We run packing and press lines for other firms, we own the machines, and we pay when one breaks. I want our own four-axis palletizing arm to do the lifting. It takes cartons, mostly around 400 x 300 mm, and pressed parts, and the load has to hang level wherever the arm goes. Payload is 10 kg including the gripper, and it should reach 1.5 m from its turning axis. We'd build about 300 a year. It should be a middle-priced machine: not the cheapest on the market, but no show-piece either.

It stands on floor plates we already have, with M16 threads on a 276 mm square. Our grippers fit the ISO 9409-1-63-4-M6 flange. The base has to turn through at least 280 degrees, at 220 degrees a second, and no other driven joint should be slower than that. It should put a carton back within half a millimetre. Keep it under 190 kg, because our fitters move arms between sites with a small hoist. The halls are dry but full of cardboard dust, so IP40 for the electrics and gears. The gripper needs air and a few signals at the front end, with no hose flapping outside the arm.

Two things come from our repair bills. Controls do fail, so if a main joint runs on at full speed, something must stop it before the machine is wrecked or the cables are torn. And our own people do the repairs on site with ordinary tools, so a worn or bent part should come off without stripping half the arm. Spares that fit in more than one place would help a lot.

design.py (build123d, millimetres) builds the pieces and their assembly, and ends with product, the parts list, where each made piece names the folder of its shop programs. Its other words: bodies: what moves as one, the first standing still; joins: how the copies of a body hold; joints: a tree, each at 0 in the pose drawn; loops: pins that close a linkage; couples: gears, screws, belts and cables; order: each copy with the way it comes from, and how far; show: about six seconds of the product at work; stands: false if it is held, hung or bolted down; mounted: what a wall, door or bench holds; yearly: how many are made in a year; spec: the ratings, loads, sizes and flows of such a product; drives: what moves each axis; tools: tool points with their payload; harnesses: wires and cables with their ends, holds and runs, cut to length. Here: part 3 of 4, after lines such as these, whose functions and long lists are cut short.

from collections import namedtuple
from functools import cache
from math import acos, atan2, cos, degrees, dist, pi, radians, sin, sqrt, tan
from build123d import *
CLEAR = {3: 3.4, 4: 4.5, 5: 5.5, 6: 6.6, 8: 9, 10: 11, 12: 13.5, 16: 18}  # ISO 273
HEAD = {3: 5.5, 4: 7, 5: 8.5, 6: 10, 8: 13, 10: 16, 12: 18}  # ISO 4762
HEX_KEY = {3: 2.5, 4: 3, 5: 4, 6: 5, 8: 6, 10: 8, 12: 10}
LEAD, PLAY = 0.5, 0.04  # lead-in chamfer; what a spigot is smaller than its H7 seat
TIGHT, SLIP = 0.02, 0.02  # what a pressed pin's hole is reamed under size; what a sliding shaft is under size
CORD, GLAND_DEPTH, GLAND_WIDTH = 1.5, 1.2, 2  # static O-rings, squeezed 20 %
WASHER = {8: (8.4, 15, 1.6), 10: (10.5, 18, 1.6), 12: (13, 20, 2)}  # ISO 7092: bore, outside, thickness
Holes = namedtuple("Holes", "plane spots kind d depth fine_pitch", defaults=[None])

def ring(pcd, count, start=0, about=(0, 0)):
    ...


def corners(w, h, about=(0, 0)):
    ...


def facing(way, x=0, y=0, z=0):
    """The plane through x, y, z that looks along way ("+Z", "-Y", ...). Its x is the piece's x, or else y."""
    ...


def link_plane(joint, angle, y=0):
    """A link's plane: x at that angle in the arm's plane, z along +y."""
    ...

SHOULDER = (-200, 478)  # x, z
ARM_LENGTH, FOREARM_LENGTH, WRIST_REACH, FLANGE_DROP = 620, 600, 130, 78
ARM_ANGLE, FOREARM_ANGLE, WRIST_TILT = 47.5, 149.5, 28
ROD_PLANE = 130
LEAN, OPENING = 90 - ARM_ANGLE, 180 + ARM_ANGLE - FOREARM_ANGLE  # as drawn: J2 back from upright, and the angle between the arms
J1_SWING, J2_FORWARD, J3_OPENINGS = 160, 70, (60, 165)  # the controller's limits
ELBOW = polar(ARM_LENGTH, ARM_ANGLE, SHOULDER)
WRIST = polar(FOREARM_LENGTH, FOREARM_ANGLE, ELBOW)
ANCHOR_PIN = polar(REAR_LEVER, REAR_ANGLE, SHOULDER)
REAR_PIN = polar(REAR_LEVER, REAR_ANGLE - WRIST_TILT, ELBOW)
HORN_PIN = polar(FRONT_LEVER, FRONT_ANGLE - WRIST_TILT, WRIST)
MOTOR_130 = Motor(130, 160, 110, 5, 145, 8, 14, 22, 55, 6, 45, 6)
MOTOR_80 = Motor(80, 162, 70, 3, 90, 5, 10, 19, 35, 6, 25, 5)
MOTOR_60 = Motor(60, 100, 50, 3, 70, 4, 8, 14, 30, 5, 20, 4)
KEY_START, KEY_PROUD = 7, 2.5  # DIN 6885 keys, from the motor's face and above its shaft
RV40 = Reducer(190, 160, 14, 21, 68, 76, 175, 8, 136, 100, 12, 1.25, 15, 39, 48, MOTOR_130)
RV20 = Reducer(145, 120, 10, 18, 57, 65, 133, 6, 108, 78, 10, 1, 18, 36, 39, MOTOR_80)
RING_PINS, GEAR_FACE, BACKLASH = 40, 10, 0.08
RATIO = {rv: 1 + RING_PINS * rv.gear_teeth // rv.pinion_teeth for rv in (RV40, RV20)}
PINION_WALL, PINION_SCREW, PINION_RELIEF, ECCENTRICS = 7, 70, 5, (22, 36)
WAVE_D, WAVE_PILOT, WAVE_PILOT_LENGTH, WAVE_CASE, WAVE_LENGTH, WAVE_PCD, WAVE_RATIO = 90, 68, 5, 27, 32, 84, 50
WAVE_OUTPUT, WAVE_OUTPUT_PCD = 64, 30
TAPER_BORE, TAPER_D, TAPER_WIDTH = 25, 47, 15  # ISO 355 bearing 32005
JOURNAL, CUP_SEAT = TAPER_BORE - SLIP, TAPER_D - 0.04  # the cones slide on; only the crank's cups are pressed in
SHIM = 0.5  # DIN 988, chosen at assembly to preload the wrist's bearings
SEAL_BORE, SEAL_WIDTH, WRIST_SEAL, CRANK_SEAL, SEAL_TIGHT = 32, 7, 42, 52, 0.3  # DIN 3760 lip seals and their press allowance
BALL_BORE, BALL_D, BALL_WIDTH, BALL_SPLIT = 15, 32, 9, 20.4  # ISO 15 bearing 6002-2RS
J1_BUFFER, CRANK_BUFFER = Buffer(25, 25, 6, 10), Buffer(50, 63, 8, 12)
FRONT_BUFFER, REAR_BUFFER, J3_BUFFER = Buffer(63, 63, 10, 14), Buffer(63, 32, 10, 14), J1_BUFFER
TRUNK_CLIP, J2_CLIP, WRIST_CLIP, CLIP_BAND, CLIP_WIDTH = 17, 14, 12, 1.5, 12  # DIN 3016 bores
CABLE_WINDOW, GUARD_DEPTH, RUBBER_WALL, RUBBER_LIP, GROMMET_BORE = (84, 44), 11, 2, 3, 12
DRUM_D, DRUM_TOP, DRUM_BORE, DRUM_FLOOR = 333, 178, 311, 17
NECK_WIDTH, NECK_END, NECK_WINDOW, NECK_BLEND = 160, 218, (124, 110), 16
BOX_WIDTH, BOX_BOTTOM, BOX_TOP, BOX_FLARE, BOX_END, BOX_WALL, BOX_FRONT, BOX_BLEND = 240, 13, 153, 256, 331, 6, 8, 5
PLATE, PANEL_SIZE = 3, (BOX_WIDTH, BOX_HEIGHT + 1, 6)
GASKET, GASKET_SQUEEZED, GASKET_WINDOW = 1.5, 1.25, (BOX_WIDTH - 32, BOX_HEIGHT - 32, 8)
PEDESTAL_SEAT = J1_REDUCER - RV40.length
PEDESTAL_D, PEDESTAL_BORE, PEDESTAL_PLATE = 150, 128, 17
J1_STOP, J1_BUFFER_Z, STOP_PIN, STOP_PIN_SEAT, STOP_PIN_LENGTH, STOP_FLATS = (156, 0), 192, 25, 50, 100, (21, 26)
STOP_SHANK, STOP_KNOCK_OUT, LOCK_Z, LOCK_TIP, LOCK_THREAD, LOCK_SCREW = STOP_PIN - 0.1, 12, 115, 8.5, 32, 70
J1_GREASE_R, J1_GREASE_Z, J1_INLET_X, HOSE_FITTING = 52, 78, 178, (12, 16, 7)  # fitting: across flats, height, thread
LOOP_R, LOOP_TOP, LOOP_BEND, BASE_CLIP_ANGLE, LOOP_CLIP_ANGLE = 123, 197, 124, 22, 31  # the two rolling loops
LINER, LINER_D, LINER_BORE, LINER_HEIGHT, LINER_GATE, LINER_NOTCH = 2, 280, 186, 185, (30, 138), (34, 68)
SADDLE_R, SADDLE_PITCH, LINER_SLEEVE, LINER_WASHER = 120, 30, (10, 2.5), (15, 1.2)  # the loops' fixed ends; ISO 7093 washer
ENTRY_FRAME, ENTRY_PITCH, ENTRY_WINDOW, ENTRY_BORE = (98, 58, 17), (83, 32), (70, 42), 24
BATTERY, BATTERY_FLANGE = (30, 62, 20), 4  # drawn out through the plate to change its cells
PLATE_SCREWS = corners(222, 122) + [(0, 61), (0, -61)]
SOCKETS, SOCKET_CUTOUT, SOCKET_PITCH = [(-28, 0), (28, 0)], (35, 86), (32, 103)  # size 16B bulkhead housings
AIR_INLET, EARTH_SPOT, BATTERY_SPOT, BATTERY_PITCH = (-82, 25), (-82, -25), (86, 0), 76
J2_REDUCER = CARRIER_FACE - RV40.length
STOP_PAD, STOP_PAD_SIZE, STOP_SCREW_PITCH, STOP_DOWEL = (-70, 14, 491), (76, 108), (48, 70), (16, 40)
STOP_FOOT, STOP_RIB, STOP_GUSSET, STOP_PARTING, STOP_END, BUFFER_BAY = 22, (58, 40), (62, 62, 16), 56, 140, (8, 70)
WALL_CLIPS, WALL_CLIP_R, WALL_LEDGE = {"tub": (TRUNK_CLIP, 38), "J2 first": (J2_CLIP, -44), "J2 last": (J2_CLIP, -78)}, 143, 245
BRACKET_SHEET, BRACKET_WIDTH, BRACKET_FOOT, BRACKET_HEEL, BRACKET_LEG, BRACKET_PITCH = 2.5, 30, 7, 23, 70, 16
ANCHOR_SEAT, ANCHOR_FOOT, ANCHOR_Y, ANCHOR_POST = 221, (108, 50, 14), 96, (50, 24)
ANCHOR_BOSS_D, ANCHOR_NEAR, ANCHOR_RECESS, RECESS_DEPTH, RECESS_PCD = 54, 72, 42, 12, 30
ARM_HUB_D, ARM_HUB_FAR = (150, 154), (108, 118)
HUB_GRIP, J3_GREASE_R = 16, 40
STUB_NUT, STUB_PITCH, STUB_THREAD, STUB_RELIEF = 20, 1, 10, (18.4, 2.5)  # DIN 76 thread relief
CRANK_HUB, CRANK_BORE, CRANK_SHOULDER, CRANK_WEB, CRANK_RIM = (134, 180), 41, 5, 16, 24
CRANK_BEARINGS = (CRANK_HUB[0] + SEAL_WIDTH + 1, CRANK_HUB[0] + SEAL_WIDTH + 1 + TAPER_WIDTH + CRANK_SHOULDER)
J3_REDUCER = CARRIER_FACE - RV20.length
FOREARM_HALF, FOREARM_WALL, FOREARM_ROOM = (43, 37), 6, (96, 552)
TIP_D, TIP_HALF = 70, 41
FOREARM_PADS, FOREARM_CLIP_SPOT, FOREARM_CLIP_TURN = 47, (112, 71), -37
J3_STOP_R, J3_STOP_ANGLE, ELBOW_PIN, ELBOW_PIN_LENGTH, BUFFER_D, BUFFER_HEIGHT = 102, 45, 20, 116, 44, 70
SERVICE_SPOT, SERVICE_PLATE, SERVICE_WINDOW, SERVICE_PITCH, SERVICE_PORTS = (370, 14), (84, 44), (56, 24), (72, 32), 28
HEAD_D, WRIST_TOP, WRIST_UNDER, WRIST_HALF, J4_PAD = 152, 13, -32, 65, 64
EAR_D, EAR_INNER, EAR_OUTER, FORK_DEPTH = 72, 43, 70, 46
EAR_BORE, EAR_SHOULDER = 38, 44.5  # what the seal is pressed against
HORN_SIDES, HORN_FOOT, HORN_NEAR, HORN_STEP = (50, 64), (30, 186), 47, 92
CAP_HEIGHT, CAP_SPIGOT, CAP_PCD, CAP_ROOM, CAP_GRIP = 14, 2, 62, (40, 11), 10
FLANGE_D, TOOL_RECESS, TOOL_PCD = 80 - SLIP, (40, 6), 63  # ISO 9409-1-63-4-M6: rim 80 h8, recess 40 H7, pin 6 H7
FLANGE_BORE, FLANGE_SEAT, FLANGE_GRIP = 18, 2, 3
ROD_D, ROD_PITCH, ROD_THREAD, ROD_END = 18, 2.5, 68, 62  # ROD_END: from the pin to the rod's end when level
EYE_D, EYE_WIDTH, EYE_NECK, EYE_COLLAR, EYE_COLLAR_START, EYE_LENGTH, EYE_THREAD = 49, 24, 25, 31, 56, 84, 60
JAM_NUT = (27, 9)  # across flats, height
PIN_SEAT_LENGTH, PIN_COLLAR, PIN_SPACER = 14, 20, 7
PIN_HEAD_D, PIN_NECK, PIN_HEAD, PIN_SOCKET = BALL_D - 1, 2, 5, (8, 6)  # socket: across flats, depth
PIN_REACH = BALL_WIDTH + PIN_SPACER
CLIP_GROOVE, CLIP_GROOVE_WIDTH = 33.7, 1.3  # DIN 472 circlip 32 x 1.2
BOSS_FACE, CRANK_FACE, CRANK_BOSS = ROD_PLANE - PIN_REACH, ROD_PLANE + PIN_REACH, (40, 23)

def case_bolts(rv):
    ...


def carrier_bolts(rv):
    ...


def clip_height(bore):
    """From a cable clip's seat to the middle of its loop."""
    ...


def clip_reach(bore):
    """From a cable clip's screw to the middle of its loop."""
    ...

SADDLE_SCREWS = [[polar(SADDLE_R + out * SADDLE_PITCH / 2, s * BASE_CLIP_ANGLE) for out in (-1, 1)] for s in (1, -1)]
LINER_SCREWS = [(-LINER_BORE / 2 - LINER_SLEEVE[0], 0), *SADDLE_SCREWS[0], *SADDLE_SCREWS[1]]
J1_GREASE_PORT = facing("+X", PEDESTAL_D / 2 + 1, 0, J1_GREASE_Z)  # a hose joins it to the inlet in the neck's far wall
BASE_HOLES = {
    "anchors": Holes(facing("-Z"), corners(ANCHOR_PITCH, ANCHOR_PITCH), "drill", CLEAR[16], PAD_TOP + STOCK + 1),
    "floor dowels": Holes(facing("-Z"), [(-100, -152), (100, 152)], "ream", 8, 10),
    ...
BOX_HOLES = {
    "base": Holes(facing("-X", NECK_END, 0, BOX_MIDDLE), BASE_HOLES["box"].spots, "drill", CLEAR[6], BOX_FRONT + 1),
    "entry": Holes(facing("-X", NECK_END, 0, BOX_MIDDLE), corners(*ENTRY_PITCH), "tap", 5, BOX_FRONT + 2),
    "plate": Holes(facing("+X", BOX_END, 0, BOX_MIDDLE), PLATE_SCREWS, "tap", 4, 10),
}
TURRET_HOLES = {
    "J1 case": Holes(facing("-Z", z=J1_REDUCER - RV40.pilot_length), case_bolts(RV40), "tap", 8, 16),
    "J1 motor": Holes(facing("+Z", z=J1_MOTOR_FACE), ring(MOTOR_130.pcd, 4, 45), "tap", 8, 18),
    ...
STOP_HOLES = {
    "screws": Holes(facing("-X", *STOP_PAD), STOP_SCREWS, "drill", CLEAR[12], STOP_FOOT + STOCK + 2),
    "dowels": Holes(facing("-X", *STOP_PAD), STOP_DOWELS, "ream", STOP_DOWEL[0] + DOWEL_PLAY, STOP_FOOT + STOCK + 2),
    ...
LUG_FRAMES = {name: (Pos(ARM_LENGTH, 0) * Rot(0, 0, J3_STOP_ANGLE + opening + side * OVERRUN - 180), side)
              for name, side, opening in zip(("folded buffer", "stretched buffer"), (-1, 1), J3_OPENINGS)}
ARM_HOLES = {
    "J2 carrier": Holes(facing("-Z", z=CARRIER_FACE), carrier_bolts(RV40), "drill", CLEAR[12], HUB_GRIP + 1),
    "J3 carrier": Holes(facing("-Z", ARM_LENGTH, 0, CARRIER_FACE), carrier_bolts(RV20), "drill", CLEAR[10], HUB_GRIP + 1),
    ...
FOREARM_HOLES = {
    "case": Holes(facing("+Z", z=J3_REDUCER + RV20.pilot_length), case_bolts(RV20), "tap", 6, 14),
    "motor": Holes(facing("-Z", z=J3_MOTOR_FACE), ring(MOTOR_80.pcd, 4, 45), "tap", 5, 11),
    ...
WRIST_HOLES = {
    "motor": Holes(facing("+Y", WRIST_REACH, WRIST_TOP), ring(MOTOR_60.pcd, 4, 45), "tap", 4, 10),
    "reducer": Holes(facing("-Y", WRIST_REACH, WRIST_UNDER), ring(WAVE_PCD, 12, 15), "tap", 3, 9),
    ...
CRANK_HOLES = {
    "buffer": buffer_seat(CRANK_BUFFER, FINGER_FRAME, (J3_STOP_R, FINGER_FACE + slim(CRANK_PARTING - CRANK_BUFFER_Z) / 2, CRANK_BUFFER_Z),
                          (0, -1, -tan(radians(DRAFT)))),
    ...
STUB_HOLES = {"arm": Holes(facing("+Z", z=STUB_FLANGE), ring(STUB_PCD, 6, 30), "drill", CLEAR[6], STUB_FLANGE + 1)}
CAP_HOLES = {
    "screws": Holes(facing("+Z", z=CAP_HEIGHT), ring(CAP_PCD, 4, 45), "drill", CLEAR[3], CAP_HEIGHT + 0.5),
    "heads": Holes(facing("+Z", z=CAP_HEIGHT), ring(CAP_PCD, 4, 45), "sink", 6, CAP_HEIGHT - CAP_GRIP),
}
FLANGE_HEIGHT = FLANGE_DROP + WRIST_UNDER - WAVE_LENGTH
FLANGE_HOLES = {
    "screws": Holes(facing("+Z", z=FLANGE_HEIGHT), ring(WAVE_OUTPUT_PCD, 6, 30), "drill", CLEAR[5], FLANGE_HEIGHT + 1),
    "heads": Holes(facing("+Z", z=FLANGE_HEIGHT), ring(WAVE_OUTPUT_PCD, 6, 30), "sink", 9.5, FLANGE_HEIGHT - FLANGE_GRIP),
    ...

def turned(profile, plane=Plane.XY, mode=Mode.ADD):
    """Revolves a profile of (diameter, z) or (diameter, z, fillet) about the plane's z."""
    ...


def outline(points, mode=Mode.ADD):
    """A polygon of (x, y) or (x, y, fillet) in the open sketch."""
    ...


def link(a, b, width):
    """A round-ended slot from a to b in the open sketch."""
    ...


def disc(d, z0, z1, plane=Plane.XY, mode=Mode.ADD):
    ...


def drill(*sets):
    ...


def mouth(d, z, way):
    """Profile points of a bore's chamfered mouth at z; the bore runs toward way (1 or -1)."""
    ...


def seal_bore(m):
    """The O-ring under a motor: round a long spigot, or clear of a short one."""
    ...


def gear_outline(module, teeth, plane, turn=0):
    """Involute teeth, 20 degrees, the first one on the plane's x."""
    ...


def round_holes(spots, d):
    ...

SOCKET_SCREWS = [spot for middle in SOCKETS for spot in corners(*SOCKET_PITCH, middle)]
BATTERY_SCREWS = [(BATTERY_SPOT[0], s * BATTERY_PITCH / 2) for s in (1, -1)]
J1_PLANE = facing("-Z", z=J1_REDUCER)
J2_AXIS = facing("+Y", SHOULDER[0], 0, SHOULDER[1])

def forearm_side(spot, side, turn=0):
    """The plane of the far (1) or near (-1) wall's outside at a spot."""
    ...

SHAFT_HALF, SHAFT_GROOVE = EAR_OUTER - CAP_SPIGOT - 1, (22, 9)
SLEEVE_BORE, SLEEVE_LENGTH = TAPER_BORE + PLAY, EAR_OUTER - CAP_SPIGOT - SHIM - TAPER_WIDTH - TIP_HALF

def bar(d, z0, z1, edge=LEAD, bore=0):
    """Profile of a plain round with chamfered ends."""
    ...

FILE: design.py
@cache
def make_pivot_cap():
    (room, depth), spigot = CAP_ROOM, CUP_SEAT - PLAY
    with BuildPart() as cap:
        turned([(0, depth), (room, depth), (room, -CAP_SPIGOT), (spigot - 1, -CAP_SPIGOT), (spigot, LEAD - CAP_SPIGOT), (spigot, 0),
                *bar(EAR_D, 0, CAP_HEIGHT)[1:]])
        drill(*CAP_HOLES.values())
    return cap.part


def make_tool_flange():
    recess, floor = TOOL_RECESS[0], FLANGE_HEIGHT - TOOL_RECESS[1]
    with BuildPart() as flange:
        turned([(FLANGE_BORE, 0), (WAVE_OUTPUT, 0), *mouth(WAVE_OUTPUT, -FLANGE_SEAT, 1)[::-1],
                *bar(FLANGE_D, -FLANGE_SEAT, FLANGE_HEIGHT)[1:-1], *mouth(recess, FLANGE_HEIGHT, -1), (recess, floor),
                (FLANGE_BORE, floor)])
        drill(*FLANGE_HOLES.values())
    return flange.part


# ---------------------------------------------------------------- tie rods
TOMMY_HOLE, TOMMY_AT = 5, ROD_THREAD + 12


def tie_rod(centres):
    """Right-hand thread at z = 0, left-hand at the far end."""
    length = centres - 2 * ROD_END
    with BuildPart() as rod:
        turned(bar(ROD_D, 0, length, ROD_PITCH))
        disc(TOMMY_HOLE, -ROD_D, ROD_D, facing("+X", z=length - TOMMY_AT), Mode.SUBTRACT)
    return rod.part


def make_lower_rod():
    return tie_rod(ARM_LENGTH)


def make_upper_rod():
    return tie_rod(FOREARM_LENGTH)


EYE_CORE, EYE_DRILLED, EYE_LIP = ROD_D - ROD_PITCH, EYE_THREAD + 4, 27


@cache
def rod_eye():
    half, slope = EYE_WIDTH / 2, EYE_COLLAR - EYE_NECK
    with BuildPart() as eye:
        Sphere(EYE_D / 2, rotation=(0, 90, 0))
        turned([(0, 0), (EYE_NECK, 0), (EYE_NECK, EYE_COLLAR_START - slope), (EYE_COLLAR, EYE_COLLAR_START),
                *bar(EYE_COLLAR, 0, EYE_LENGTH, 1)[3:]], facing("+X"))
        Box(3 * EYE_LENGTH, 2 * EYE_D, EYE_WIDTH, mode=Mode.INTERSECT)
        turned([(0, 0), (ROD_D, 0), (ROD_D, -EYE_THREAD), (EYE_CORE, -EYE_THREAD), (EYE_CORE, -EYE_DRILLED),
                (0, -EYE_DRILLED)], facing("+X", EYE_LENGTH), Mode.SUBTRACT)
        turned([(0, -half), (EYE_LIP, -half), (EYE_LIP, -BALL_WIDTH), (BALL_D, -BALL_WIDTH), *mouth(BALL_D, half, -1)[::-1],
                (0, half)], mode=Mode.SUBTRACT)
        disc(CLIP_GROOVE, BALL_WIDTH, BALL_WIDTH + CLIP_GROOVE_WIDTH, mode=Mode.SUBTRACT)
    return eye.part


def make_right_hand_eye():
    return rod_eye()


def make_left_hand_eye():
    return rod_eye()


PIN_JOURNAL, PIN_END = BALL_BORE - SLIP, PIN_SPACER + 2 * BALL_WIDTH
PIN_TOP = PIN_END + PIN_HEAD
PIN_PROFILE = [*bar(PIN_JOURNAL, -PIN_SEAT_LENGTH, 0)[:3], (PIN_JOURNAL, PIN_END), (PIN_COLLAR, PIN_END), (PIN_COLLAR, PIN_END + PIN_NECK),
               *bar(PIN_HEAD_D, PIN_END + PIN_NECK, PIN_TOP)[1:]]
PIN_THREAD = Holes(facing("-Z", z=-PIN_SEAT_LENGTH), [(0, 0)], "tap", 8, 15)
PIN_PILOT = Holes(facing("+Z", z=PIN_TOP), [(0, 0)], "drill", PIN_SOCKET[0] + 0.2, PIN_SOCKET[1] + 2)  # with room for the broach's chips


@cache
def make_rod_pin():
    """One piece with its head, which an M8 screw from behind draws against the inner rings, the spacer and the boss. A key holds it."""
    with BuildPart() as pin:
        turned(PIN_PROFILE)
        drill(PIN_THREAD, PIN_PILOT)
        hexagon(PIN_SOCKET[0], PIN_TOP, -PIN_SOCKET[1], Mode.SUBTRACT)
    return pin.part


SPACER_D, SPACER_BORE, SPACER_NOSE = EYE_LIP - 1, BALL_BORE + 0.1, 1


@cache
def make_pin_spacer():
    """Stands between boss and inner ring, and closes the eye's lip to a narrow gap."""
    step = PIN_SPACER - SPACER_NOSE
    with BuildPart() as spacer:
        turned([(SPACER_BORE, 0), (SPACER_D, 0), (SPACER_D, step - LEAD), (SPACER_D - 1, step), (PIN_COLLAR, step),
                (PIN_COLLAR, PIN_SPACER), *mouth(SPACER_BORE, PIN_SPACER, -1)])
    return spacer.part


# ---------------------------------------------------------------- pinions
Pinion = namedtuple("Pinion", "start seat hub_end teeth end screw hub stem tip relief")


def pinion_sizes(rv):
    """Places from the motor's face, then diameters."""
    m, end = rv.motor, rv.gap + rv.length - 1
    return Pinion(KEY_START, m.shaft_length, m.shaft_length + 6, end - GEAR_FACE - 1, end, m.shaft_length + PINION_SCREW - 12,
                  m.shaft + 2 * PINION_WALL, rv.module * (rv.pinion_teeth - 3), rv.module * (rv.pinion_teeth + 2),
                  (m.shaft + 7, m.shaft_length - PINION_RELIEF, PINION_RELIEF))


def pinion(rv):
    m, p = rv.motor, pinion_sizes(rv)
    with BuildPart() as gear:
        turned([*bar(p.hub, p.start, p.hub_end, 1)[:-1], (p.stem, p.hub_end, 1), (p.stem, p.teeth), (0, p.teeth)])
        extrude(gear_outline(rv.module, rv.pinion_teeth, Plane.XY.offset(p.teeth)), p.end - p.teeth)
        hole, head = CLEAR[m.end_screw], HEAD[m.end_screw] + 0.5
        turned([(0, p.start), *mouth(m.shaft, p.start, 1), (m.shaft, p.seat), (hole, p.seat), (hole, p.screw), (head, p.screw),
                (head, p.end), (0, p.end)], mode=Mode.SUBTRACT)
        disc(p.relief[0], p.relief[1], p.relief[1] + p.relief[2], mode=Mode.SUBTRACT)  # the broach's run-out
        with Locations((0, 0, p.start)):  # DIN 6885 keyway
            Box(m.shaft / 2 + KEY_PROUD + 0.3, m.key, p.relief[1] - p.start, align=(Align.MIN, Align.CENTER, Align.MIN),
                mode=Mode.SUBTRACT)
    return gear.part


@cache
def make_large_pinion():
    return pinion(RV40)


def make_small_pinion():
    return pinion(RV20)


# ---------------------------------------------------------------- bought units
ENCODER_CAP, ENCODER_RECESS, PLUG_D, PLUG_LENGTH, PLUG_THREAD = (88, 52), (58, 1), 36, 57, (26, 12)
PLUG_SEATS = [(67, 95), (50, 187)]  # power and encoder: radius, and distance behind the motor's face
SMALL_PLUG, SMALL_THREAD, SMALL_GLAND = (21, 28), (17, 8), (14, 24, 19)  # gland: diameter, reach, height
SMALL_SEATS = [(-11, 34), (11, 14)]  # power and encoder on a small motor: aside, and from its end


def rotor_profile(m, gap=0):
    """Shaft, magnets, brake disc and encoder disc."""
    shaft, magnets, brake = m.shaft + gap / 10, m.frame * 0.45 + gap, m.frame * 0.6 + gap
    steps = [(magnets, 0.14, 0.58), (brake, 0.66, 0.7), (magnets, 0.86, 0.88)]
    points = [p for d, a, b in steps for p in ((shaft, -a * m.length + gap / 20), (d, -a * m.length + gap / 20),
                                               (d, -b * m.length - gap / 20), (shaft, -b * m.length - gap / 20))]
    return [(shaft, m.shaft_length - 1), *points[:-1], (0, points[-1][1])]

@cache
def servo_stator(m):
    """The face is z = 0, the shaft points up and the sockets along x."""
    half, spots = m.frame / 2, ring(m.pcd, 4, 45)
    with BuildPart() as motor:
        with BuildSketch() as frame:
            Rectangle(m.frame, m.frame)
            if m is MOTOR_130:
                fillet(frame.vertices(), m.frame / 10)
            else:
                chamfer(frame.vertices(), m.frame / 13)
        extrude(amount=-m.length)
        chamfer(motor.edges().group_by(Axis.Z)[0], 1)
        turned(bar(m.pilot - PLAY, -1, m.pilot_length))
        with BuildSketch(Plane.XY.offset(-m.grip)):
            for spot, far in zip(spots, ring(2 * m.pcd, 4, 45)):
                if m is MOTOR_130:
                    with Locations(spot):
                        Circle(HEAD[m.bolt] / 2 + 0.5)
                else:
                    link(spot, far, HEAD[m.bolt] + m.frame / 9)
        extrude(amount=-m.length, mode=Mode.SUBTRACT)
        drill(Holes(Plane.XY, spots, "drill", CLEAR[m.bolt], m.grip))
        if m is MOTOR_130:
            turned([(0, -m.length), (ENCODER_CAP[0], -m.length), (ENCODER_CAP[0], -m.length - ENCODER_CAP[1], 12),
                    (0, -m.length - ENCODER_CAP[1])])
            disc(ENCODER_RECESS[0], 0, ENCODER_RECESS[1], Plane.XY.offset(-m.length - ENCODER_CAP[1]), Mode.SUBTRACT)
            for radius, height in PLUG_SEATS:
                turned([(0, 38), (PLUG_D - 2, 38), (PLUG_D - 2, radius), (PLUG_THREAD[0], radius),
                        (PLUG_THREAD[0], radius + PLUG_THREAD[1]), (0, radius + PLUG_THREAD[1])], facing("+X", z=-height))
        else:
            for side, back in SMALL_SEATS:
                disc(SMALL_THREAD[0], -1, SMALL_THREAD[1], facing("+X", half, side, back - m.length))
        turned([(0, m.shaft_length - 1), *rotor_profile(m, 1)], mode=Mode.SUBTRACT)
    return motor.part


@cache
def servo_rotor(m):
    with BuildPart() as rotor:
        turned([(0, m.shaft_length), (m.shaft - 2, m.shaft_length), *rotor_profile(m)])
        with BuildSketch(facing("+X", z=KEY_START + m.key_length / 2)):
            SlotOverall(m.key_length, m.key - PLAY, rotation=90)
        extrude(amount=m.shaft / 2 + KEY_PROUD)
        drill(shaft_thread(m))
    return rotor.part


def shaft_thread(m):
    return Holes(facing("+Z", z=m.shaft_length), [(0, 0)], "tap", m.end_screw, 16)


def carrier_threads(rv):
    return Holes(facing("+Z", z=rv.length), carrier_bolts(rv), "tap", rv.carrier_bolt, 21)


def crank_spots(rv):
    return ring(rv.module * (rv.pinion_teeth + rv.gear_teeth), 2)


def carrier_outside(rv, gap):
    """The carrier's rim, which steps in between its two bearings."""
    d, z0, z1 = rv.carrier - PLAY + 2 * gap, ECCENTRICS[0] + gap, ECCENTRICS[1] - gap
    waist = 2 * crank_spots(rv)[0][0] + (crankshaft_profile(rv)[3][0] + 1 if gap else 6)
    return [(d, 0), (d, z0), (waist, z0), (waist, z1), (d, z1)]


@cache
def reducer_case(rv):
    top = rv.pilot_length + rv.flange
    with BuildPart() as case:
        turned(bar(rv.pilot - PLAY, 0, rv.case_length))
        turned(bar(rv.d, rv.pilot_length, top))
        rim = carrier_outside(rv, 0.04)
        turned([(0, 0), *rim, (rim[0][0], rv.length), (0, rv.length)], mode=Mode.SUBTRACT)
        drill(Holes(facing("+Z", z=top), case_bolts(rv), "sink", CLEAR[rv.bolt], rv.flange))
    return case.part


def crankshaft_profile(rv, gap=0):
    top, d, low, high = rv.length - GEAR_FACE - 1.5, 12 * rv.module + 2 * gap, ECCENTRICS[0] - gap, ECCENTRICS[1] + gap
    return [(0, 20 - gap), (d, 20 - gap), (d, low), (d + 8, low), (d + 8, high), (d, high), (d, top), (0, top)]


@cache
def reducer_carrier(rv):
    p = pinion_sizes(rv)
    with BuildPart() as carrier:
        turned([(0, 0), *carrier_outside(rv, 0), *bar(rv.carrier - PLAY, 0, rv.length)[3:]])
        disc(p.hub + 4, 0, p.hub_end - rv.gap + 3, mode=Mode.SUBTRACT)
        disc(p.tip + 3, 0, rv.length, mode=Mode.SUBTRACT)
        for spot in crank_spots(rv):
            disc(rv.module * (rv.gear_teeth + 4), rv.length - GEAR_FACE - 2.5, rv.length, facing("+Z", *spot), Mode.SUBTRACT)
            turned(crankshaft_profile(rv, 0.03), facing("+Z", *spot), Mode.SUBTRACT)
        groove, floor = rv.carrier - 10, rv.length - GLAND_DEPTH
        turned([(groove, floor), (groove + 2 * GLAND_WIDTH, floor), (groove + 2 * GLAND_WIDTH, rv.length), (groove, rv.length)],
               mode=Mode.SUBTRACT)
        drill(carrier_threads(rv))
    return carrier.part


@cache
def reducer_crank(rv):
    with BuildPart() as crank:
        turned(crankshaft_profile(rv))
        turn = 0 if rv.gear_teeth % 2 else 180 / rv.gear_teeth
        extrude(gear_outline(rv.module, rv.gear_teeth, Plane.XY.offset(crankshaft_profile(rv)[-1][1]), turn), GEAR_FACE)
    return crank.part


WAVE_THREADS = Holes(facing("+Z", z=WAVE_LENGTH), ring(WAVE_OUTPUT_PCD, 6, 30), "tap", 5, 11)
WAVE_SHAFT_END = MOTOR_60.shaft_length - WRIST_TOP + WRIST_UNDER
WAVE_CAM, WAVE_GRIP = 48, 24


def wave_rim(gap):
    d = WAVE_OUTPUT - PLAY + 2 * gap
    return [(d - 8, -WAVE_PILOT_LENGTH), (d - 8, 14 - gap), (d + 8, 14 - gap), (d + 8, 23 + gap), (d, 23 + gap)]


def wave_case():
    with BuildPart() as case:
        turned(bar(WAVE_D, 0, WAVE_CASE))
        turned(bar(WAVE_PILOT - PLAY, -WAVE_PILOT_LENGTH, 1))
        turned([(0, -WAVE_PILOT_LENGTH), *wave_rim(0.04), (WAVE_OUTPUT + PLAY, WAVE_CASE), (0, WAVE_CASE)], mode=Mode.SUBTRACT)
        top, spots = facing("+Z", z=WAVE_CASE), WRIST_HOLES["reducer"].spots
        drill(Holes(top, spots, "sink", CLEAR[3], WAVE_CASE), Holes(top, spots, "sink", 6.5, WAVE_CASE - WAVE_GRIP))
    return case.part


def wave_output():
    with BuildPart() as output:
        turned([(0, 12), (WAVE_CAM + 1, 12), (WAVE_CAM + 1, -WAVE_PILOT_LENGTH), *wave_rim(0),
                *bar(WAVE_OUTPUT - PLAY, 0, WAVE_LENGTH)[3:]])
        drill(WAVE_THREADS)
    return output.part


def wave_generator():
    m, start = MOTOR_60, WAVE_SHAFT_END - 22
    with BuildPart() as cam:
        turned([(m.shaft, start), (26, start), (26, -2), (WAVE_CAM, -2), (WAVE_CAM, 8), (9, 8), (9, WAVE_SHAFT_END + 4),
                (CLEAR[4], WAVE_SHAFT_END + 4), (CLEAR[4], WAVE_SHAFT_END), (m.shaft, WAVE_SHAFT_END)])
        with Locations((0, 0, start)):
            Box(m.shaft / 2 + KEY_PROUD + 0.3, m.key, WAVE_SHAFT_END - start, align=(Align.MIN, Align.CENTER, Align.MIN),
                mode=Mode.SUBTRACT)
    return cam.part


@cache
def round_part(*profile):
    with BuildPart() as part:
        turned(list(profile))
    return part.part


def hexagon(across, z, height, mode=Mode.ADD):
    with BuildSketch(Plane.XY.offset(z)) as flats:
        RegularPolygon(across / 2, 6, major_radius=False)
    extrude(flats.sketch, height, mode=mode)


@cache
def cap_screw(d, length):
    with BuildPart() as screw:
        turned([*bar(d, -length, 0, d / 10)[:3], (d, 0), (HEAD[d], 0), *bar(HEAD[d], 0, d, d / 10)[3:]])
        hexagon(HEX_KEY[d], d, -0.55 * d, Mode.SUBTRACT)
    return screw.part


@cache
def set_screw(d, length):
    with BuildPart() as screw:
        turned(bar(d, -length, 0))
        hexagon(d / 2, 0, -0.4 * d, Mode.SUBTRACT)
    return screw.part


@cache
def nut(d, across, height):
    with BuildPart() as part:
        hexagon(across, 0, height)
        turned(bar(across * 1.2, 0, height, across * 0.11, d), mode=Mode.INTERSECT)
    return part.part


LOCKNUT = (32, 9.6)


def locknut():
    """A slotted bearing nut with a nylon ring."""
    with BuildPart() as part:
        turned(bar(LOCKNUT[0], 0, LOCKNUT[1], 1, STUB_NUT))
        with PolarLocations(LOCKNUT[0] / 2, 4):
            Box(4, 4, 3 * LOCKNUT[1], mode=Mode.SUBTRACT)
    return part.part


@cache
def o_ring(bore):
    with BuildPart() as seal:
        Torus((bore + CORD) / 2, CORD / 2)
    return seal.part


@cache
def circlip():
    with BuildPart() as clip:
        with BuildSketch():
            Circle(CLIP_GROOVE / 2 - 0.05)
            with Locations((0.6, 0)):
                Circle(CLIP_GROOVE / 2 - 2.7, mode=Mode.SUBTRACT)
            Rectangle(BALL_D, 7, align=(Align.MIN, Align.CENTER), mode=Mode.SUBTRACT)
        extrude(amount=CLIP_GROOVE_WIDTH - 0.1)
    return clip.part


@cache
def cable_clip(bore):
    """A lined P-clip: the screw is at the origin and the harness runs along y."""
    with BuildPart() as clip:
        with BuildSketch(Plane.XZ):
            outline([(-6, 0), (clip_reach(bore), 0), (clip_reach(bore), 2), (-6, 2)])
            with Locations((clip_reach(bore), clip_height(bore))):
                Circle(clip_height(bore))
                Circle(bore / 2, mode=Mode.SUBTRACT)
        extrude(amount=CLIP_WIDTH / 2, both=True)
        Hole(CLEAR[5] / 2)
    return clip.part


@cache
def saddle_clamp():
    """A lined clamp with a screw on each side; the harness runs along y."""
    with BuildPart() as clamp:
        with BuildSketch(Plane.XZ):
            Rectangle(SADDLE_PITCH + 10, 2, align=(Align.CENTER, Align.MIN))
            with Locations((0, clip_height(TRUNK_CLIP))):
                Circle(clip_height(TRUNK_CLIP))
                Circle(TRUNK_CLIP / 2, mode=Mode.SUBTRACT)
        extrude(amount=CLIP_WIDTH / 2, both=True)
        with GridLocations(SADDLE_PITCH, 0, 2, 1):
            Hole(CLEAR[5] / 2)
    return clamp.part


SOCKET_FLANGE, SOCKET_BACK = 4, 12


@cache
def bulkhead_socket():
    with BuildPart() as socket:
        for size, height in (((43, 113, 4), SOCKET_FLANGE), ((43, 93, 5), 28), ((34, 84, 2), -SOCKET_BACK)):
            with BuildSketch():
                RectangleRounded(*size)
            extrude(amount=height)
        with BuildSketch(Plane.XY.offset(28)):
            RectangleRounded(36, 86, 2)
            with GridLocations(6, 6.5, 4, 10):
                Circle(0.8, mode=Mode.SUBTRACT)
        extrude(amount=-12, mode=Mode.SUBTRACT)
        with Locations(*corners(*SOCKET_PITCH)):
            Hole(CLEAR[3] / 2)
    return socket.part


FITTING_BACK = 16


@cache
def bulkhead_fitting(bore):
    with BuildPart() as fitting:
        hexagon(17, 0, 4)
        turned(bar(12, -FITTING_BACK, 14))
        disc(bore, -FITTING_BACK if bore < 8 else 5, 14, mode=Mode.SUBTRACT)
    return fitting.part


@cache
def hose_fitting():
    across, height, stud = HOSE_FITTING
    with BuildPart() as fitting:
        hexagon(across, 0, 5)
        turned(bar(across - 1, 0, height))
        turned(bar(8, -stud, 1))
        disc(4, -stud, height, mode=Mode.SUBTRACT)
    return fitting.part


def entry_frame():
    with BuildPart() as frame:
        with BuildSketch():
            RectangleRounded(*ENTRY_FRAME[:2], 5)
            round_holes([(0, 0)], ENTRY_BORE)
            round_holes(corners(*ENTRY_PITCH), CLEAR[5])
        extrude(amount=ENTRY_FRAME[2])
    return frame.part


@cache
def small_plug():
    (d, height), (bore, depth), (gland_d, reach, level) = SMALL_PLUG, SMALL_THREAD, SMALL_GLAND
    with BuildPart() as plug:
        turned([(bore, 0), (d, 0), (d, height, 3), (0, height), (0, depth + 2), (bore, depth + 2)])
        turned(bar(gland_d, 0, reach, 1), facing("+X", z=level))
    return plug.part


def grommet(hole):
    """Slit, so that it goes round the cables; it grips them when it is pushed into the slot's round end."""
    lip, under = hole + 2 * RUBBER_LIP, -FOREARM_WALL - RUBBER_WALL
    return round_part((GROMMET_BORE, RUBBER_WALL, 1), (lip, RUBBER_WALL, 1), (lip, 0), (hole, 0), (hole, -FOREARM_WALL),
                      (hole + 2, -FOREARM_WALL), (hole - 1, under), (GROMMET_BORE, under, 1))


@cache
def edge_guard():
    with BuildPart() as guard:
        for grow, amount in ((RUBBER_LIP, RUBBER_WALL), (0, -GUARD_DEPTH)):
            with BuildSketch():
                SlotOverall(*[size + 2 * grow for size in CABLE_WINDOW])
            extrude(amount=amount)
        with BuildSketch():
            SlotOverall(*[size - 2 * RUBBER_WALL for size in CABLE_WINDOW])
        extrude(amount=GUARD_DEPTH, both=True, mode=Mode.SUBTRACT)
    return guard.part


def stud_buffer(b, socket=0):
    """socket: the depth of a thread in a second steel disc, on its free end."""
    top = [(b.thread, b.height), (b.thread, b.height - socket)] if socket else []
    return round_part(*bar(b.thread, -b.stud, 0)[:3], (b.thread, 0), (b.d, 0), (b.d, b.height, 2), *top, (0, b.height - socket))


def washer(d):
    bore, outside, thick = WASHER[d]
    return round_part(*bar(outside, 0, thick, 0.2, bore))


def lip_seal(d):
    return round_part((SEAL_BORE, 0), *bar(d + SEAL_TIGHT, 0, SEAL_WIDTH)[1:-1], (d - 3, SEAL_WIDTH), (d - 3, 2), (SEAL_BORE + 3, 2),
                      (SEAL_BORE + 3, 5), (SEAL_BORE, 5))


def battery_pack():
    with BuildPart() as pack:
        for size, height in (((BATTERY[0] + 10, BATTERY_PITCH + 10), BATTERY_FLANGE), (BATTERY[:2], -BATTERY[2])):
            with BuildSketch():
                RectangleRounded(*size, 2)
            extrude(amount=height)
        with GridLocations(0, BATTERY_PITCH, 1, 2):
            Hole(CLEAR[3] / 2)
    return pack.part


PLUG = ((PLUG_THREAD[0], 0), (PLUG_D, 0), (PLUG_D, PLUG_LENGTH, 2), (0, PLUG_LENGTH), (0, PLUG_THREAD[1] + 3),
        (PLUG_THREAD[0], PLUG_THREAD[1] + 3))
TAPER_CONE = ((TAPER_BORE, 0), (35, 0), (35, 1), (42, 2), (42, 3.5), (36, TAPER_WIDTH - 0.5), (TAPER_BORE, TAPER_WIDTH - 0.5))
TAPER_CUP = ((42.08, 3.5), *bar(TAPER_D, 3.5, TAPER_WIDTH)[1:-1], (35.81, TAPER_WIDTH))
BALL_INNER = ((BALL_BORE, 0.3), *bar(BALL_SPLIT, 0, BALL_WIDTH, 0.1, BALL_BORE + 0.6), (BALL_BORE, BALL_WIDTH - 0.3))
BALL_OUTER = tuple(bar(BALL_D, 0, BALL_WIDTH, 0.3, BALL_SPLIT + 0.1))
TOOTHED_WASHER = tuple(bar(11, 0, 0.7, 0.1, 6.4))
BUFFER = tuple(bar(BUFFER_D, 0, BUFFER_HEIGHT, 1, ELBOW_PIN))
PULL_DOWEL = (*bar(STOP_DOWEL[0], 0, STOP_DOWEL[1], 1)[:-1], (8, STOP_DOWEL[1]), (8, STOP_DOWEL[1] - 12), (0, STOP_DOWEL[1] - 12))
SHIM_RING = tuple(bar(TAPER_D - 0.2, 0, SHIM, 0.05, 37))


# ---------------------------------------------------------------- where every copy stands
PLACES, BODIES = {}, {"base": []}
JOINS, JOINTS, COUPLES = [], [], []
FLIP = Rot(180, 0, 0)


def place(piece, body, *spots):
    """Books copies of a piece on a body, and gives their names."""
    known = PLACES.setdefault(piece, [])
    names = [f"{piece}-{len(known) + k + 1}" for k in range(len(spots))]
    known += spots
    BODIES.setdefault(body, []).extend(names)
    return names


def where(name):
    piece, _, number = name.rpartition("-")
    return PLACES[piece][int(number) - 1]


def point(frame, x=0, y=0, z=0):
    return [round(v, 4) for v in (frame * Pos(x, y, z)).position]


def way(frame, x=0, y=0, z=0):
    return [round(v, 6) for v in ((frame * Pos(x, y, z)).position - frame.position).normalized()]


def link_frame(joint, angle, y=0):
    return link_plane(joint, angle, y).location


def over(frame, holes, height=0):
    return [frame * holes.plane.location * Pos(*spot, height) for spot in holes.spots]


def screws(d, length, body, spots):
    return place(f"Screw M{d}x{length}", body, *spots)


def put(names, travel=60, side=1, frame=None):
    """A step of the order: the copies come in against their own z, or the frame's; side -1 is from below."""
    return {"put": names, "from": way(frame or where(names[0]), z=side), "travel": travel}


def group(name, *steps):
    return {"group": name, "steps": list(steps)}


GROUND = Location()
ARM = link_frame(SHOULDER, ARM_ANGLE)
FOREARM = link_frame(ELBOW, FOREARM_ANGLE)
HAND = link_frame(WRIST, 180 - WRIST_TILT)
CRANK = link_frame(ELBOW, 180 - WRIST_TILT)
LOWER_SPAN = dist(ANCHOR_PIN, REAR_PIN)
LOWER_ROD = link_frame(ANCHOR_PIN, degrees(atan2(REAR_PIN[1] - ANCHOR_PIN[1], REAR_PIN[0] - ANCHOR_PIN[0])), ROD_PLANE)
UPPER_ROD = link_frame(HORN_PIN, FOREARM_ANGLE - 180, ROD_PLANE)

place("Base", "base", GROUND)
place("Turret", "turret", GROUND)
place("Lower arm", "lower arm", ARM)
place("Forearm", "forearm", FOREARM)
place("Wrist", "wrist", HAND)
place("Bell crank", "crank", CRANK)


def hinge(name, on, moves, frame, side=1, **more):
    JOINTS.append({"name": name, "type": "hinge", "on": on, "moves": moves, "at": point(frame), "axis": way(frame, z=side), **more})


def o_ring_in(bore, body, face):
    """An O-ring on the floor of the step or groove under a face."""
    return place(f"O-ring {bore}", body, face * Pos(0, 0, CORD / 2 - GLAND_DEPTH))


def servo(axis, m, body, face, driven, screw_at, screw_length, bolt_length):
    """A motor with the gear that is keyed to it. Gives the steps that build it and bolt it on."""
    rotor = f"{axis} rotor"
    halves = place(f"{axis} motor", body, face) + place(rotor, rotor, face)
    hinge(rotor, body, rotor, face)
    return [group(f"{axis} drive", {"put": halves}, put(driven, 120),
                  put(screws(m.end_screw, screw_length, rotor, [face * Pos(0, 0, screw_at)]), 100)),
            put(o_ring_in(seal_bore(m), body, face * FLIP)), put([f"@{axis} drive"], 200, -1, face),
            put(screws(m.bolt, bolt_length, body, [face * FLIP * Pos(*spot, m.grip) for spot in ring(m.pcd, 4, 45)]), 180)]


def cycloidal_joint(axis, rv, housing, case_frame, output, carrier_frame, sign, lengths):
    """Reducer, seals and motor of J1, J2 or J3. Gives the steps for the case, the carrier's screws and the motor."""
    size, (case_screw, carrier_screw, motor_screw) = "Large" if rv is RV40 else "Small", lengths
    unit = place(f"{size} reducer case", housing, case_frame) + place(f"{size} reducer carrier", output, carrier_frame)
    face = case_frame * Pos(0, 0, -rv.gap)
    rotor_frame = carrier_frame * Pos(0, 0, -rv.gap)
    gear = place(f"{size} pinion", f"{axis} rotor", rotor_frame)
    for letter, spot in zip("ab", crank_spots(rv)):
        name = f"{axis} crankshaft {letter}"
        unit += place(f"{size} reducer crankshaft", name, carrier_frame * Pos(*spot))
        hinge(name, output, name, carrier_frame * Pos(*spot, 30))
        COUPLES.append({"follows": name, "drive": axis, "ratio": -sign * RING_PINS, "between": [unit[-1], unit[axis == "J2"]],
                        "unit": True})
    motor = servo(axis, rv.motor, housing, face, gear, pinion_sizes(rv).screw, PINION_SCREW, motor_screw)
    PLACES[f"{axis} rotor"] = [rotor_frame]
    COUPLES.append({"follows": f"{axis} rotor", "drive": axis, "ratio": sign * RATIO[rv], "between": [gear[0], unit[2]],
                    "planet": True})
    case = [put(o_ring_in(rv.pilot, housing, case_frame * Pos(0, 0, rv.pilot_length)), 90), put(unit, 120),
            put(screws(rv.bolt, case_screw, housing,
                       [case_frame * Pos(*spot, rv.pilot_length + rv.flange) for spot in case_bolts(rv)]), 100),
            put(o_ring_in(rv.carrier - 10, output, carrier_frame * Pos(0, 0, rv.length)))]
    d, threads, grip, carrier = rv.carrier_bolt, carrier_threads(rv), PEDESTAL_PLATE, []
    if output == "lower arm":  # hardened washers spread the screws' load on the aluminium
        carrier, grip = [put(place(f"Washer M{d}", output, *over(carrier_frame, threads, HUB_GRIP)), 140)], HUB_GRIP + WASHER[d][2]
    return case, [*carrier, put(screws(d, carrier_screw, output, over(carrier_frame, threads, grip)), 140)], motor


def grease_plugs(body, frame, holes):
    return put(place(f"Grease plug M{holes.d}", body, *over(frame, holes, -LEAD)))


def dowels(body, casting, holes):
    """Pressed in where their holes are reamed under size; the others are shut in by blind holes."""
    pins = place("Dowel 6x16", body, *over(GROUND, holes, -holes.depth))
    JOINS.extend([pin, casting, "press"] for pin in pins if holes.d < 6)
    return put(pins, 100)


def screw_seals(body, frame, holes):
    return put([name for step in over(frame, holes) for name in o_ring_in(holes.d - 2 * GLAND_WIDTH, body, step)], 100)


# The lower rod is a turnbuckle. As drawn it is screwed in, and the flange tilts; LEVEL degrees screw it out to the arm's length.
LEVEL = round(360 * (ARM_LENGTH - LOWER_SPAN) / (2 * ROD_PITCH))
LEVELLED = {"levelling": LEVEL, "right jam nut": -LEVEL, "left jam nut": -LEVEL}
# J2 runs forward from the pose, where the arm stands at its rear limit. The controller also keeps the forearm between 30 degrees
# up and 75 down, and the crank's buffer backs the upper limit; each range is given by itself
hinge("J1", "base", "turret", Pos(0, 0, PEDESTAL_SEAT), range=[-J1_SWING, J1_SWING])
hinge("J2", "turret", "lower arm", ARM, -1, range=[0, LEAN + J2_FORWARD], after=LEVELLED)
hinge("J3", "lower arm", "forearm", FOREARM, range=[limit - OPENING for limit in J3_OPENINGS], after={**LEVELLED, "J2": LEAN + 45})
J4_FRAME = HAND * WRIST_HOLES["reducer"].plane.location * Rot(0, 0, 180)
hinge("J4", "wrist", "flange", J4_FRAME, range=[-360, 360])

# Drives
J1_FRAME, J2_FRAME = J1_PLANE.location, J2_AXIS.offset(J2_REDUCER).location
J3_FRAME = FOREARM * Pos(0, 0, J3_REDUCER) * Rot(0, 0, 90)
j1_case, j1_carrier, j1_motor = cycloidal_joint("J1", RV40, "turret", J1_FRAME, "base", J1_FRAME, 1, (35, 35, 30))
j2_case, j2_carrier, j2_motor = cycloidal_joint("J2", RV40, "turret", J2_FRAME, "lower arm", ARM * Pos(0, 0, J2_REDUCER), -1,
                                                (35, 35, 30))
j3_case, j3_carrier, j3_motor = cycloidal_joint("J3", RV20, "forearm", J3_FRAME, "lower arm", ARM * Pos(ARM_LENGTH, 0, J3_REDUCER),
                                                -1, (30, 35, 20))
motor_plugs = place("Motor plug", "turret", *[where(f"{axis} motor-1") * facing("+X", r, 0, -h).location for axis in ("J1", "J2")
                                              for r, h in PLUG_SEATS])

wave_unit = place("Wave reducer case", "wrist", J4_FRAME) + place("Wave reducer output", "flange", J4_FRAME)
generator = place("Wave generator", "J4 rotor", J4_FRAME)
j4_motor = servo("J4", MOTOR_60, "wrist", J4_FRAME * Pos(0, 0, WRIST_UNDER - WRIST_TOP), generator, MOTOR_60.shaft_length + 4, 16,
                 16)
COUPLES.append({"follows": "J4 rotor", "drive": "J4", "ratio": -WAVE_RATIO, "between": [generator[0], wave_unit[1]], "unit": True})
FLANGE = J4_FRAME * Pos(0, 0, WAVE_LENGTH)
j4_steps = [put(o_ring_in(WAVE_PILOT, "wrist", J4_FRAME)), put(wave_unit),
            put(screws(3, 30, "wrist", over(HAND, WRIST_HOLES["reducer"], WAVE_GRIP))), *j4_motor,
            put(place("Tool flange", "flange", FLANGE)),
            put(screws(5, 12, "flange", over(FLANGE, FLANGE_HOLES["screws"], FLANGE_GRIP - FLANGE_HEIGHT)))]
small_plugs = [name for axis, m, body, turn in (("J3", MOTOR_80, "forearm", 180), ("J4", MOTOR_60, "wrist", 75))
               for side, back in SMALL_SEATS
               for name in place("Small motor plug", body, where(f"{axis} motor-1")
                                 * facing("+X", m.frame / 2, side, back - m.length).location * Rot(0, 0, turn))]

# End stops
stop_pin = place("Stop pin", "base", *over(GROUND, BASE_HOLES["stop"], -STOP_PIN_SEAT))
j1_stop = [group("J1 stop", {"put": stop_pin},
                 *[put(place("J1 buffer", "base", facing(side, *J1_STOP, J1_BUFFER_Z).offset(STOP_FLATS[0] / 2).location), 20)
                   for side in ("+Y", "-Y")]),
           put(["@J1 stop"], 110, frame=GROUND),
           put(screws(8, LOCK_SCREW, "base", over(GROUND, BASE_HOLES["lock"], LOCK_TIP + LOCK_SCREW - LOCK_THREAD)), 90)]
j2_stop = [group("J2 stop", {"put": place("Stop block", "turret", GROUND)},
                 *[put(place(f"J2 {name}", "turret", *over(GROUND, STOP_HOLES[name]))) for name in ("front buffer", "rear buffer")],
                 put(place("Striker", "turret", *over(GROUND, STOP_HOLES["front buffer"], FRONT_BUFFER.height)))),
           put(["@J2 stop"], 200, frame=ARM),
           put(stop_dowels := place("Pull dowel", "turret", *over(GROUND, TURRET_HOLES["stop dowels"], STOP_FOOT - STOP_DOWEL[1]))),
           put(screws(12, 40, "turret", over(GROUND, TURRET_HOLES["stop block"], STOP_FOOT)))]
elbow_pin = place("Elbow stop pin", "forearm", *over(FOREARM, FOREARM_HOLES["stop"], BUFFER_HEIGHT - ELBOW_PIN_LENGTH))
elbow_stop = [put(elbow_pin), put(place("Washer M8", "forearm", *over(FOREARM, FOREARM_HOLES["stop screw"]))),
              put(screws(8, LOCK_SCREW, "forearm", over(FOREARM, FOREARM_HOLES["stop screw"], WASHER[8][2])), 100)]
elbow_buffer = place("Buffer", "forearm", *over(FOREARM, FOREARM_HOLES["stop"]))
j3_stop = [put(place("J3 buffer", "lower arm", *over(ARM, ARM_HOLES[name])), 20) for name in LUG_FRAMES]
JOINS += [*[[pin, "Turret-1", "press"] for pin in stop_dowels], [*elbow_buffer, *elbow_pin, "glue"]]


# Wrist and crank pivots
def taper_bearing(frame, shaft_body, housing_body, pressed_into=None):
    rings = place("Taper bearing cone", shaft_body, frame) + place("Taper bearing cup", housing_body, frame)
    if pressed_into:
        JOINS.append([rings[1], pressed_into, "press"])
    return rings


def fitted(piece, frame, body, housing, join="press"):
    name = place(piece, body, frame)
    JOINS.append([name[0], housing, join])
    return name


def pivot_cap(frame, body):
    return [put(place("Pivot cap", body, frame)), put(screws(3, 16, body, over(frame, CAP_HOLES["screws"], CAP_GRIP - CAP_HEIGHT)))]


wrist_seals, wrist_pivot = [], [put(place("Wrist shaft", "forearm", HAND), 160, -1)]
wrist_pivot.append(put(place("Set screw M8x12", "forearm",
                             *over(FOREARM, FOREARM_HOLES["shaft"], (SHAFT_GROOVE[0] - TIP_D) / 2 + 12))))
for ear in (HAND, HAND * FLIP):
    wrist_seals.append(put(fitted("Lip seal", ear * Pos(0, 0, EAR_SHOULDER), "wrist", "Wrist-1")))
    wrist_pivot += [put(place("Seal sleeve", "forearm", ear * Pos(0, 0, TIP_HALF))),
                    put(taper_bearing(ear * Pos(0, 0, TIP_HALF + SLEEVE_LENGTH), "forearm", "wrist")),
                    put(place("Shim", "wrist", ear * Pos(0, 0, EAR_OUTER - CAP_SPIGOT - SHIM))),
                    *pivot_cap(ear * Pos(0, 0, EAR_OUTER), "wrist")]

STUB = ARM * Pos(ARM_LENGTH, 0, ARM_HUB_FAR[1])
crank_steps = [
    put(place("Crank stub", "lower arm", STUB)), put(screws(6, 20, "lower arm", over(STUB, STUB_HOLES["arm"]))),
    group("crank", {"put": ["Bell crank-1"]},
          *[put(taper_bearing(CRANK * seat, "lower arm", "crank", "Bell crank-1"), side=-1)
            for seat in (Pos(0, 0, CRANK_BEARINGS[0]), Pos(0, 0, CRANK_BEARINGS[1] + TAPER_WIDTH) * FLIP)],
          put(fitted("Crank seal", CRANK * Pos(0, 0, CRANK_HUB[0]), "crank", "Bell crank-1"), side=-1),
          put(place("Crank buffer", "crank", *over(CRANK, CRANK_HOLES["buffer"])), CRANK_BUFFER.stud + 2)),
    put(["@crank"], 80, frame=CRANK),
    put(place("Stub nut", "lower arm", CRANK * Pos(0, 0, CRANK_BEARINGS[1] + TAPER_WIDTH))),
    *pivot_cap(CRANK * Pos(0, 0, CRANK_HUB[1]), "crank")]


# Tie rods
def rod_end(frame, hand, body, boss_body):
    """The steps on the bench for an eye with its bearings and spacer; the boss lies toward the frame's -z."""
    eye, along = place(f"{hand} hand eye", body, frame), frame * Rot(0, 90, 0)
    bench = [put(place(f"{hand} hand jam nut", body if body == "upper rod" else f"{hand.lower()} jam nut",
                       along * Pos(0, 0, EYE_LENGTH)), 80, -1), put(eye, 80, -1, along)]
    for z in (-BALL_WIDTH, 0):
        rings = place("Eye bearing inner", boss_body, frame * Pos(0, 0, z)) + place("Eye bearing outer", body, frame * Pos(0, 0, z))
        bench.append(put(rings))
    return bench + [put(fitted("Circlip", frame * Pos(0, 0, BALL_WIDTH), body, eye[0], "snap")),
                    put(place("Pin spacer", boss_body, frame * Pos(0, 0, -PIN_REACH)), side=-1)]


def rod_pin(frame, boss_body, wall, length):
    """The pin goes through the eye into the boss, and a screw from behind draws it tight, with 30 Nm."""
    back = frame * Pos(0, 0, -PIN_REACH - wall) * FLIP
    return [put(place("Rod pin", boss_body, frame * Pos(0, 0, -PIN_REACH)), 50), put(place("Washer M8", boss_body, back), 30),
            put(screws(8, length, boss_body, [back * Pos(0, 0, WASHER[8][2])]), 90)]


ROD_START = Pos(ROD_END, 0, 0) * Rot(0, 90, 0) * Rot(0, 0, 90)
REAR_EYE, FRONT_EYE = LOWER_ROD * Pos(LOWER_SPAN, 0, 0) * Rot(0, 180, 0), UPPER_ROD * Pos(FOREARM_LENGTH, 0, 0) * Rot(0, 180, 0)
# Each rod slides in sideways between its two bosses. The upper one is set once and locked, and is listed as one body
rod_steps = [
    group("lower rod", {"put": place("Lower rod", "lower rod", LOWER_ROD * Pos((LOWER_SPAN - ARM_LENGTH) / 2, 0, 0) * ROD_START)},
          *rod_end(LOWER_ROD, "Right", "anchor eye", "turret"), *rod_end(REAR_EYE, "Left", "crank eye", "crank")),
    {"put": ["@lower rod"], "from": way(LOWER_ROD, y=1), "travel": 70},
    *rod_pin(LOWER_ROD, "turret", BOSS_FACE - ANCHOR_NEAR - RECESS_DEPTH, 30), *rod_pin(REAR_EYE, "crank", CRANK_BOSS[1], 20),
    group("upper rod", {"put": place("Upper rod", "upper rod", UPPER_ROD * ROD_START)},
          *rod_end(UPPER_ROD, "Right", "upper rod", "wrist"), *rod_end(FRONT_EYE, "Left", "upper rod", "crank")),
    {"put": ["@upper rod"], "from": way(UPPER_ROD, y=-1), "travel": 70},
    *rod_pin(FRONT_EYE, "crank", CRANK_BOSS[1], 20), *rod_pin(UPPER_ROD, "wrist", BOSS_FACE - HORN_NEAR - RECESS_DEPTH, 55)]
anchor_steps = [dowels("turret", "Turret-1", TURRET_HOLES["dowels"]), put(place("Rod anchor", "turret", GROUND), 120),
                put(screws(8, 25, "turret", over(GROUND, TURRET_HOLES["anchor"], ANCHOR_FOOT[2])), 100)]

hinge("crank", "lower arm", "crank", CRANK)
hinge("wrist", "forearm", "wrist", HAND)
hinge("anchor pin", "turret", "anchor eye", LOWER_ROD)
hinge("front pin", "crank", "upper rod", FRONT_EYE)
JOINTS += [{"name": "levelling", "type": "screw", "on": "anchor eye", "moves": "lower rod", "at": point(LOWER_ROD, EYE_LENGTH),
            "axis": way(LOWER_ROD, 1), "pitch": ROD_PITCH,
            "range": [0, LEVEL + 360], "holds_by": ["Right hand jam nut-1", "Right hand eye-1"]},
           {"name": "left-hand thread", "type": "screw", "on": "lower rod", "moves": "crank eye", "at": point(REAR_EYE, EYE_LENGTH),
            "axis": way(LOWER_ROD, 1), "pitch": -ROD_PITCH}]

JOINTS += [{"name": f"{hand} jam nut", "type": "screw", "on": "lower rod", "moves": f"{hand} jam nut",
            "at": point(eye, EYE_LENGTH + JAM_NUT[1] / 2), "axis": way(LOWER_ROD, 1), "pitch": pitch,
            "range": [-LEVEL, 0], "after": {"levelling": LEVEL}}
            for hand, eye, pitch in (("right", LOWER_ROD, ROD_PITCH), ("left", REAR_EYE, -ROD_PITCH))]
COUPLES.append({"follows": "left-hand thread", "drive": "levelling", "ratio": -1, "between": ["Left hand eye-1", "Lower rod-1"],
                "left": True})
LOOPS = [{"between": ["crank eye", "crank"], "at": point(REAR_EYE), "axis": [0, 1, 0]},
         {"between": ["upper rod", "wrist"], "at": point(UPPER_ROD), "axis": [0, 1, 0]}]


# Connector box and service plate
def bulkhead(piece, body, face):
    return [put(place(piece, body, face)), put(place("Panel nut", body, face * Pos(0, 0, -PLATE) * FLIP))]


BOX_FACE = BOX_HOLES["plate"].plane.location
PANEL = BOX_FACE * Pos(0, 0, GASKET_SQUEEZED + PLATE)
INSIDE = Pos(0, 0, -PLATE) * FLIP
SERVICE = FOREARM * Pos(*SERVICE_SPOT, FOREARM_PADS + PLATE)
*BOX_HEADS, POWER_BOND, SIGNAL_BOND = over(GROUND, BASE_HOLES["box"], BOX_FRONT)
ENTRY = BASE_HOLES["box"].plane.offset(BOX_FRONT).location
entry_frame_name = place("Cable entry frame", "base", ENTRY)
entry_screws = screws(5, 25, "base", [ENTRY * Pos(*spot, ENTRY_FRAME[2]) for spot in corners(*ENTRY_PITCH)])
bond_screws = place("Earth screw", "base", *[bond * Pos(0, 0, TOOTHED_WASHER[-1][1]) for bond in (POWER_BOND, SIGNAL_BOND)])
box_steps = [put(place("Connector box", "base", GROUND), frame=BOX_FACE), put(screws(6, 20, "base", BOX_HEADS), 140),
             put(entry_frame_name, 140), put(entry_screws, 140)]
panel_steps = [
    put(place("Toothed washer", "base", POWER_BOND, SIGNAL_BOND), 140), put(bond_screws, 140),
    group("connector plate", {"put": place("Connector plate", "base", BOX_FACE * Pos(0, 0, GASKET_SQUEEZED))},
          put(place("Bulkhead socket", "base", *[PANEL * Pos(*spot) for spot in SOCKETS])),
          put(screws(3, 8, "base", [PANEL * Pos(*spot, SOCKET_FLANGE) for spot in SOCKET_SCREWS])),
          *bulkhead("Air union", "base", PANEL * Pos(*AIR_INLET)),
          put(earth_stud := place("Earth screw", "base", PANEL * Pos(*EARTH_SPOT) * INSIDE)),
          put(place("Toothed washer", "base", PANEL * Pos(*EARTH_SPOT))),
          put(place("Earth nut", "base", PANEL * Pos(*EARTH_SPOT, TOOTHED_WASHER[-1][1]))),
          put(place("Battery pack", "base", PANEL * Pos(*BATTERY_SPOT))),
          put(screws(3, 8, "base", [PANEL * Pos(*spot, BATTERY_FLANGE) for spot in BATTERY_SCREWS]))),
    put(place("Box gasket", "base", BOX_FACE)), put(["@connector plate"], frame=PANEL),
    put(screws(4, 12, "base", [PANEL * Pos(*spot) for spot in PLATE_SCREWS])),
    group("service plate", {"put": place("Service plate", "forearm", SERVICE * Pos(0, 0, -PLATE))},
          *bulkhead("Air union", "forearm", SERVICE * Pos(SERVICE_PORTS / 2, 0)),
          *bulkhead("Tool socket", "forearm", SERVICE * Pos(-SERVICE_PORTS / 2, 0))),
    put(["@service plate"], frame=SERVICE), put(screws(4, 12, "forearm", over(FOREARM, FOREARM_HOLES["service"], PLATE)))]

# What holds and guards the harness
HOLDS = {"neck": {"by": entry_frame_name[0], "at": point(ENTRY, z=ENTRY_FRAME[2] / 2), "along": [1, 0, 0], "after": entry_screws[-1]}}


def clip(hold, bore, body, frame, length=10, travel=60, path=None):
    """The clip comes wrapped round the harness, and its screw closes it."""
    name, screw = place(f"Cable clip {bore}", body, frame), screws(5, length, body, [frame * Pos(0, 0, 2)])
    HOLDS[hold] = {"by": name[0], "at": point(frame, clip_reach(bore), 0, clip_height(bore)), "along": way(frame, y=1),
                   "after": screw[0]}
    return [{"put": name, "path": path} if path else put(name, travel), put(screw, travel)]


def saddle(hold, angle, spots):
    """Anchors a rolling loop: two screws draw the clamp onto steel sleeves that stand on the casting."""
    frame = SLEEVE_TOP * Rot(0, 0, angle) * Pos(SADDLE_R, 0)
    name, pair = place("Saddle clamp", "base", frame), screws(5, 16, "base", [SLEEVE_TOP * Pos(*spot, 2) for spot in spots])
    HOLDS[hold] = {"by": name[0], "at": point(frame, z=clip_height(TRUNK_CLIP)), "along": way(frame, y=1), "after": pair[-1]}
    return [{"put": names, "path": [[0, 0, lift], [140, 0, 0]]} for names, lift in ((name, 20), (pair, 38))]


def slot_grommet(hold, piece, spot):
    side = FOREARM * forearm_side(spot, -1).location
    name = fitted(piece, side, "forearm", "Forearm-1", "snap")
    HOLDS[hold] = {"by": name[0], "at": point(side, z=-FOREARM_WALL / 2), "along": way(side, z=1), "after": name[0]}
    return put(name, 30)


LINER_TOP, SLEEVE_TOP = Pos(0, 0, DRUM_FLOOR + LINER), Pos(0, 0, DRUM_FLOOR + LINER_SLEEVE[1])
liner_floor = place("Liner floor", "base", Pos(0, 0, DRUM_FLOOR))
liner_steps = [group("liner", {"put": liner_floor}, put(fitted("Liner wall", LINER_TOP, "base", *liner_floor, "weld"))),
               put(["@liner"], 200, frame=GROUND),
               {"put": place("Liner sleeve", "base", *over(GROUND, BASE_HOLES["liner"])), "path": [[0, 0, 20], [-6, 0, 0], [0, 0, 200]]},
               put(place("Liner washer", "base", SLEEVE_TOP * Pos(*LINER_SCREWS[0])), 200),
               put(screws(5, 12, "base", [SLEEVE_TOP * Pos(*LINER_SCREWS[0], LINER_WASHER[1])]), 200)]
grease_fittings = place("Grease hose fitting", "base", J1_GREASE_PORT.location,
                        facing("-Y", J1_INLET_X, NECK_WINDOW[0] / 2, J1_GREASE_Z).location)
BRACKET = TURRET_HOLES["cheek bracket"].plane.location * Rot(0, 0, 180)
bracket_steps = [put(place("Cable bracket", "turret", BRACKET), 100),
                 put(screws(5, 10, "turret", over(GROUND, TURRET_HOLES["cheek bracket"], BRACKET_SHEET)))]

# With the box off, a hand reaches the base's clamps through the neck, and a long key through the slot in the turret's floor.
clip_steps = []
for loop, side, low, high in zip(("drive", "arm"), (1, -1), SADDLE_SCREWS, over(GROUND, TURRET_HOLES["loop clips"])):
    clip_steps += saddle(f"{loop} loop, base", side * BASE_CLIP_ANGLE, low)
    clip_steps += clip(f"{loop} loop, turret", TRUNK_CLIP, "turret", high * Rot(0, 0, side * LOOP_CLIP_ANGLE),
                       path=[[0, 0, 45], [-4, 4 * side, 0], [0, 0, 100]])
for (hold, (bore, angle)), spot in zip(WALL_CLIPS.items(), over(GROUND, TURRET_HOLES["wall clips"])):
    clip_steps += clip(hold, bore, "turret", spot * Rot(0, 0, angle + 180))
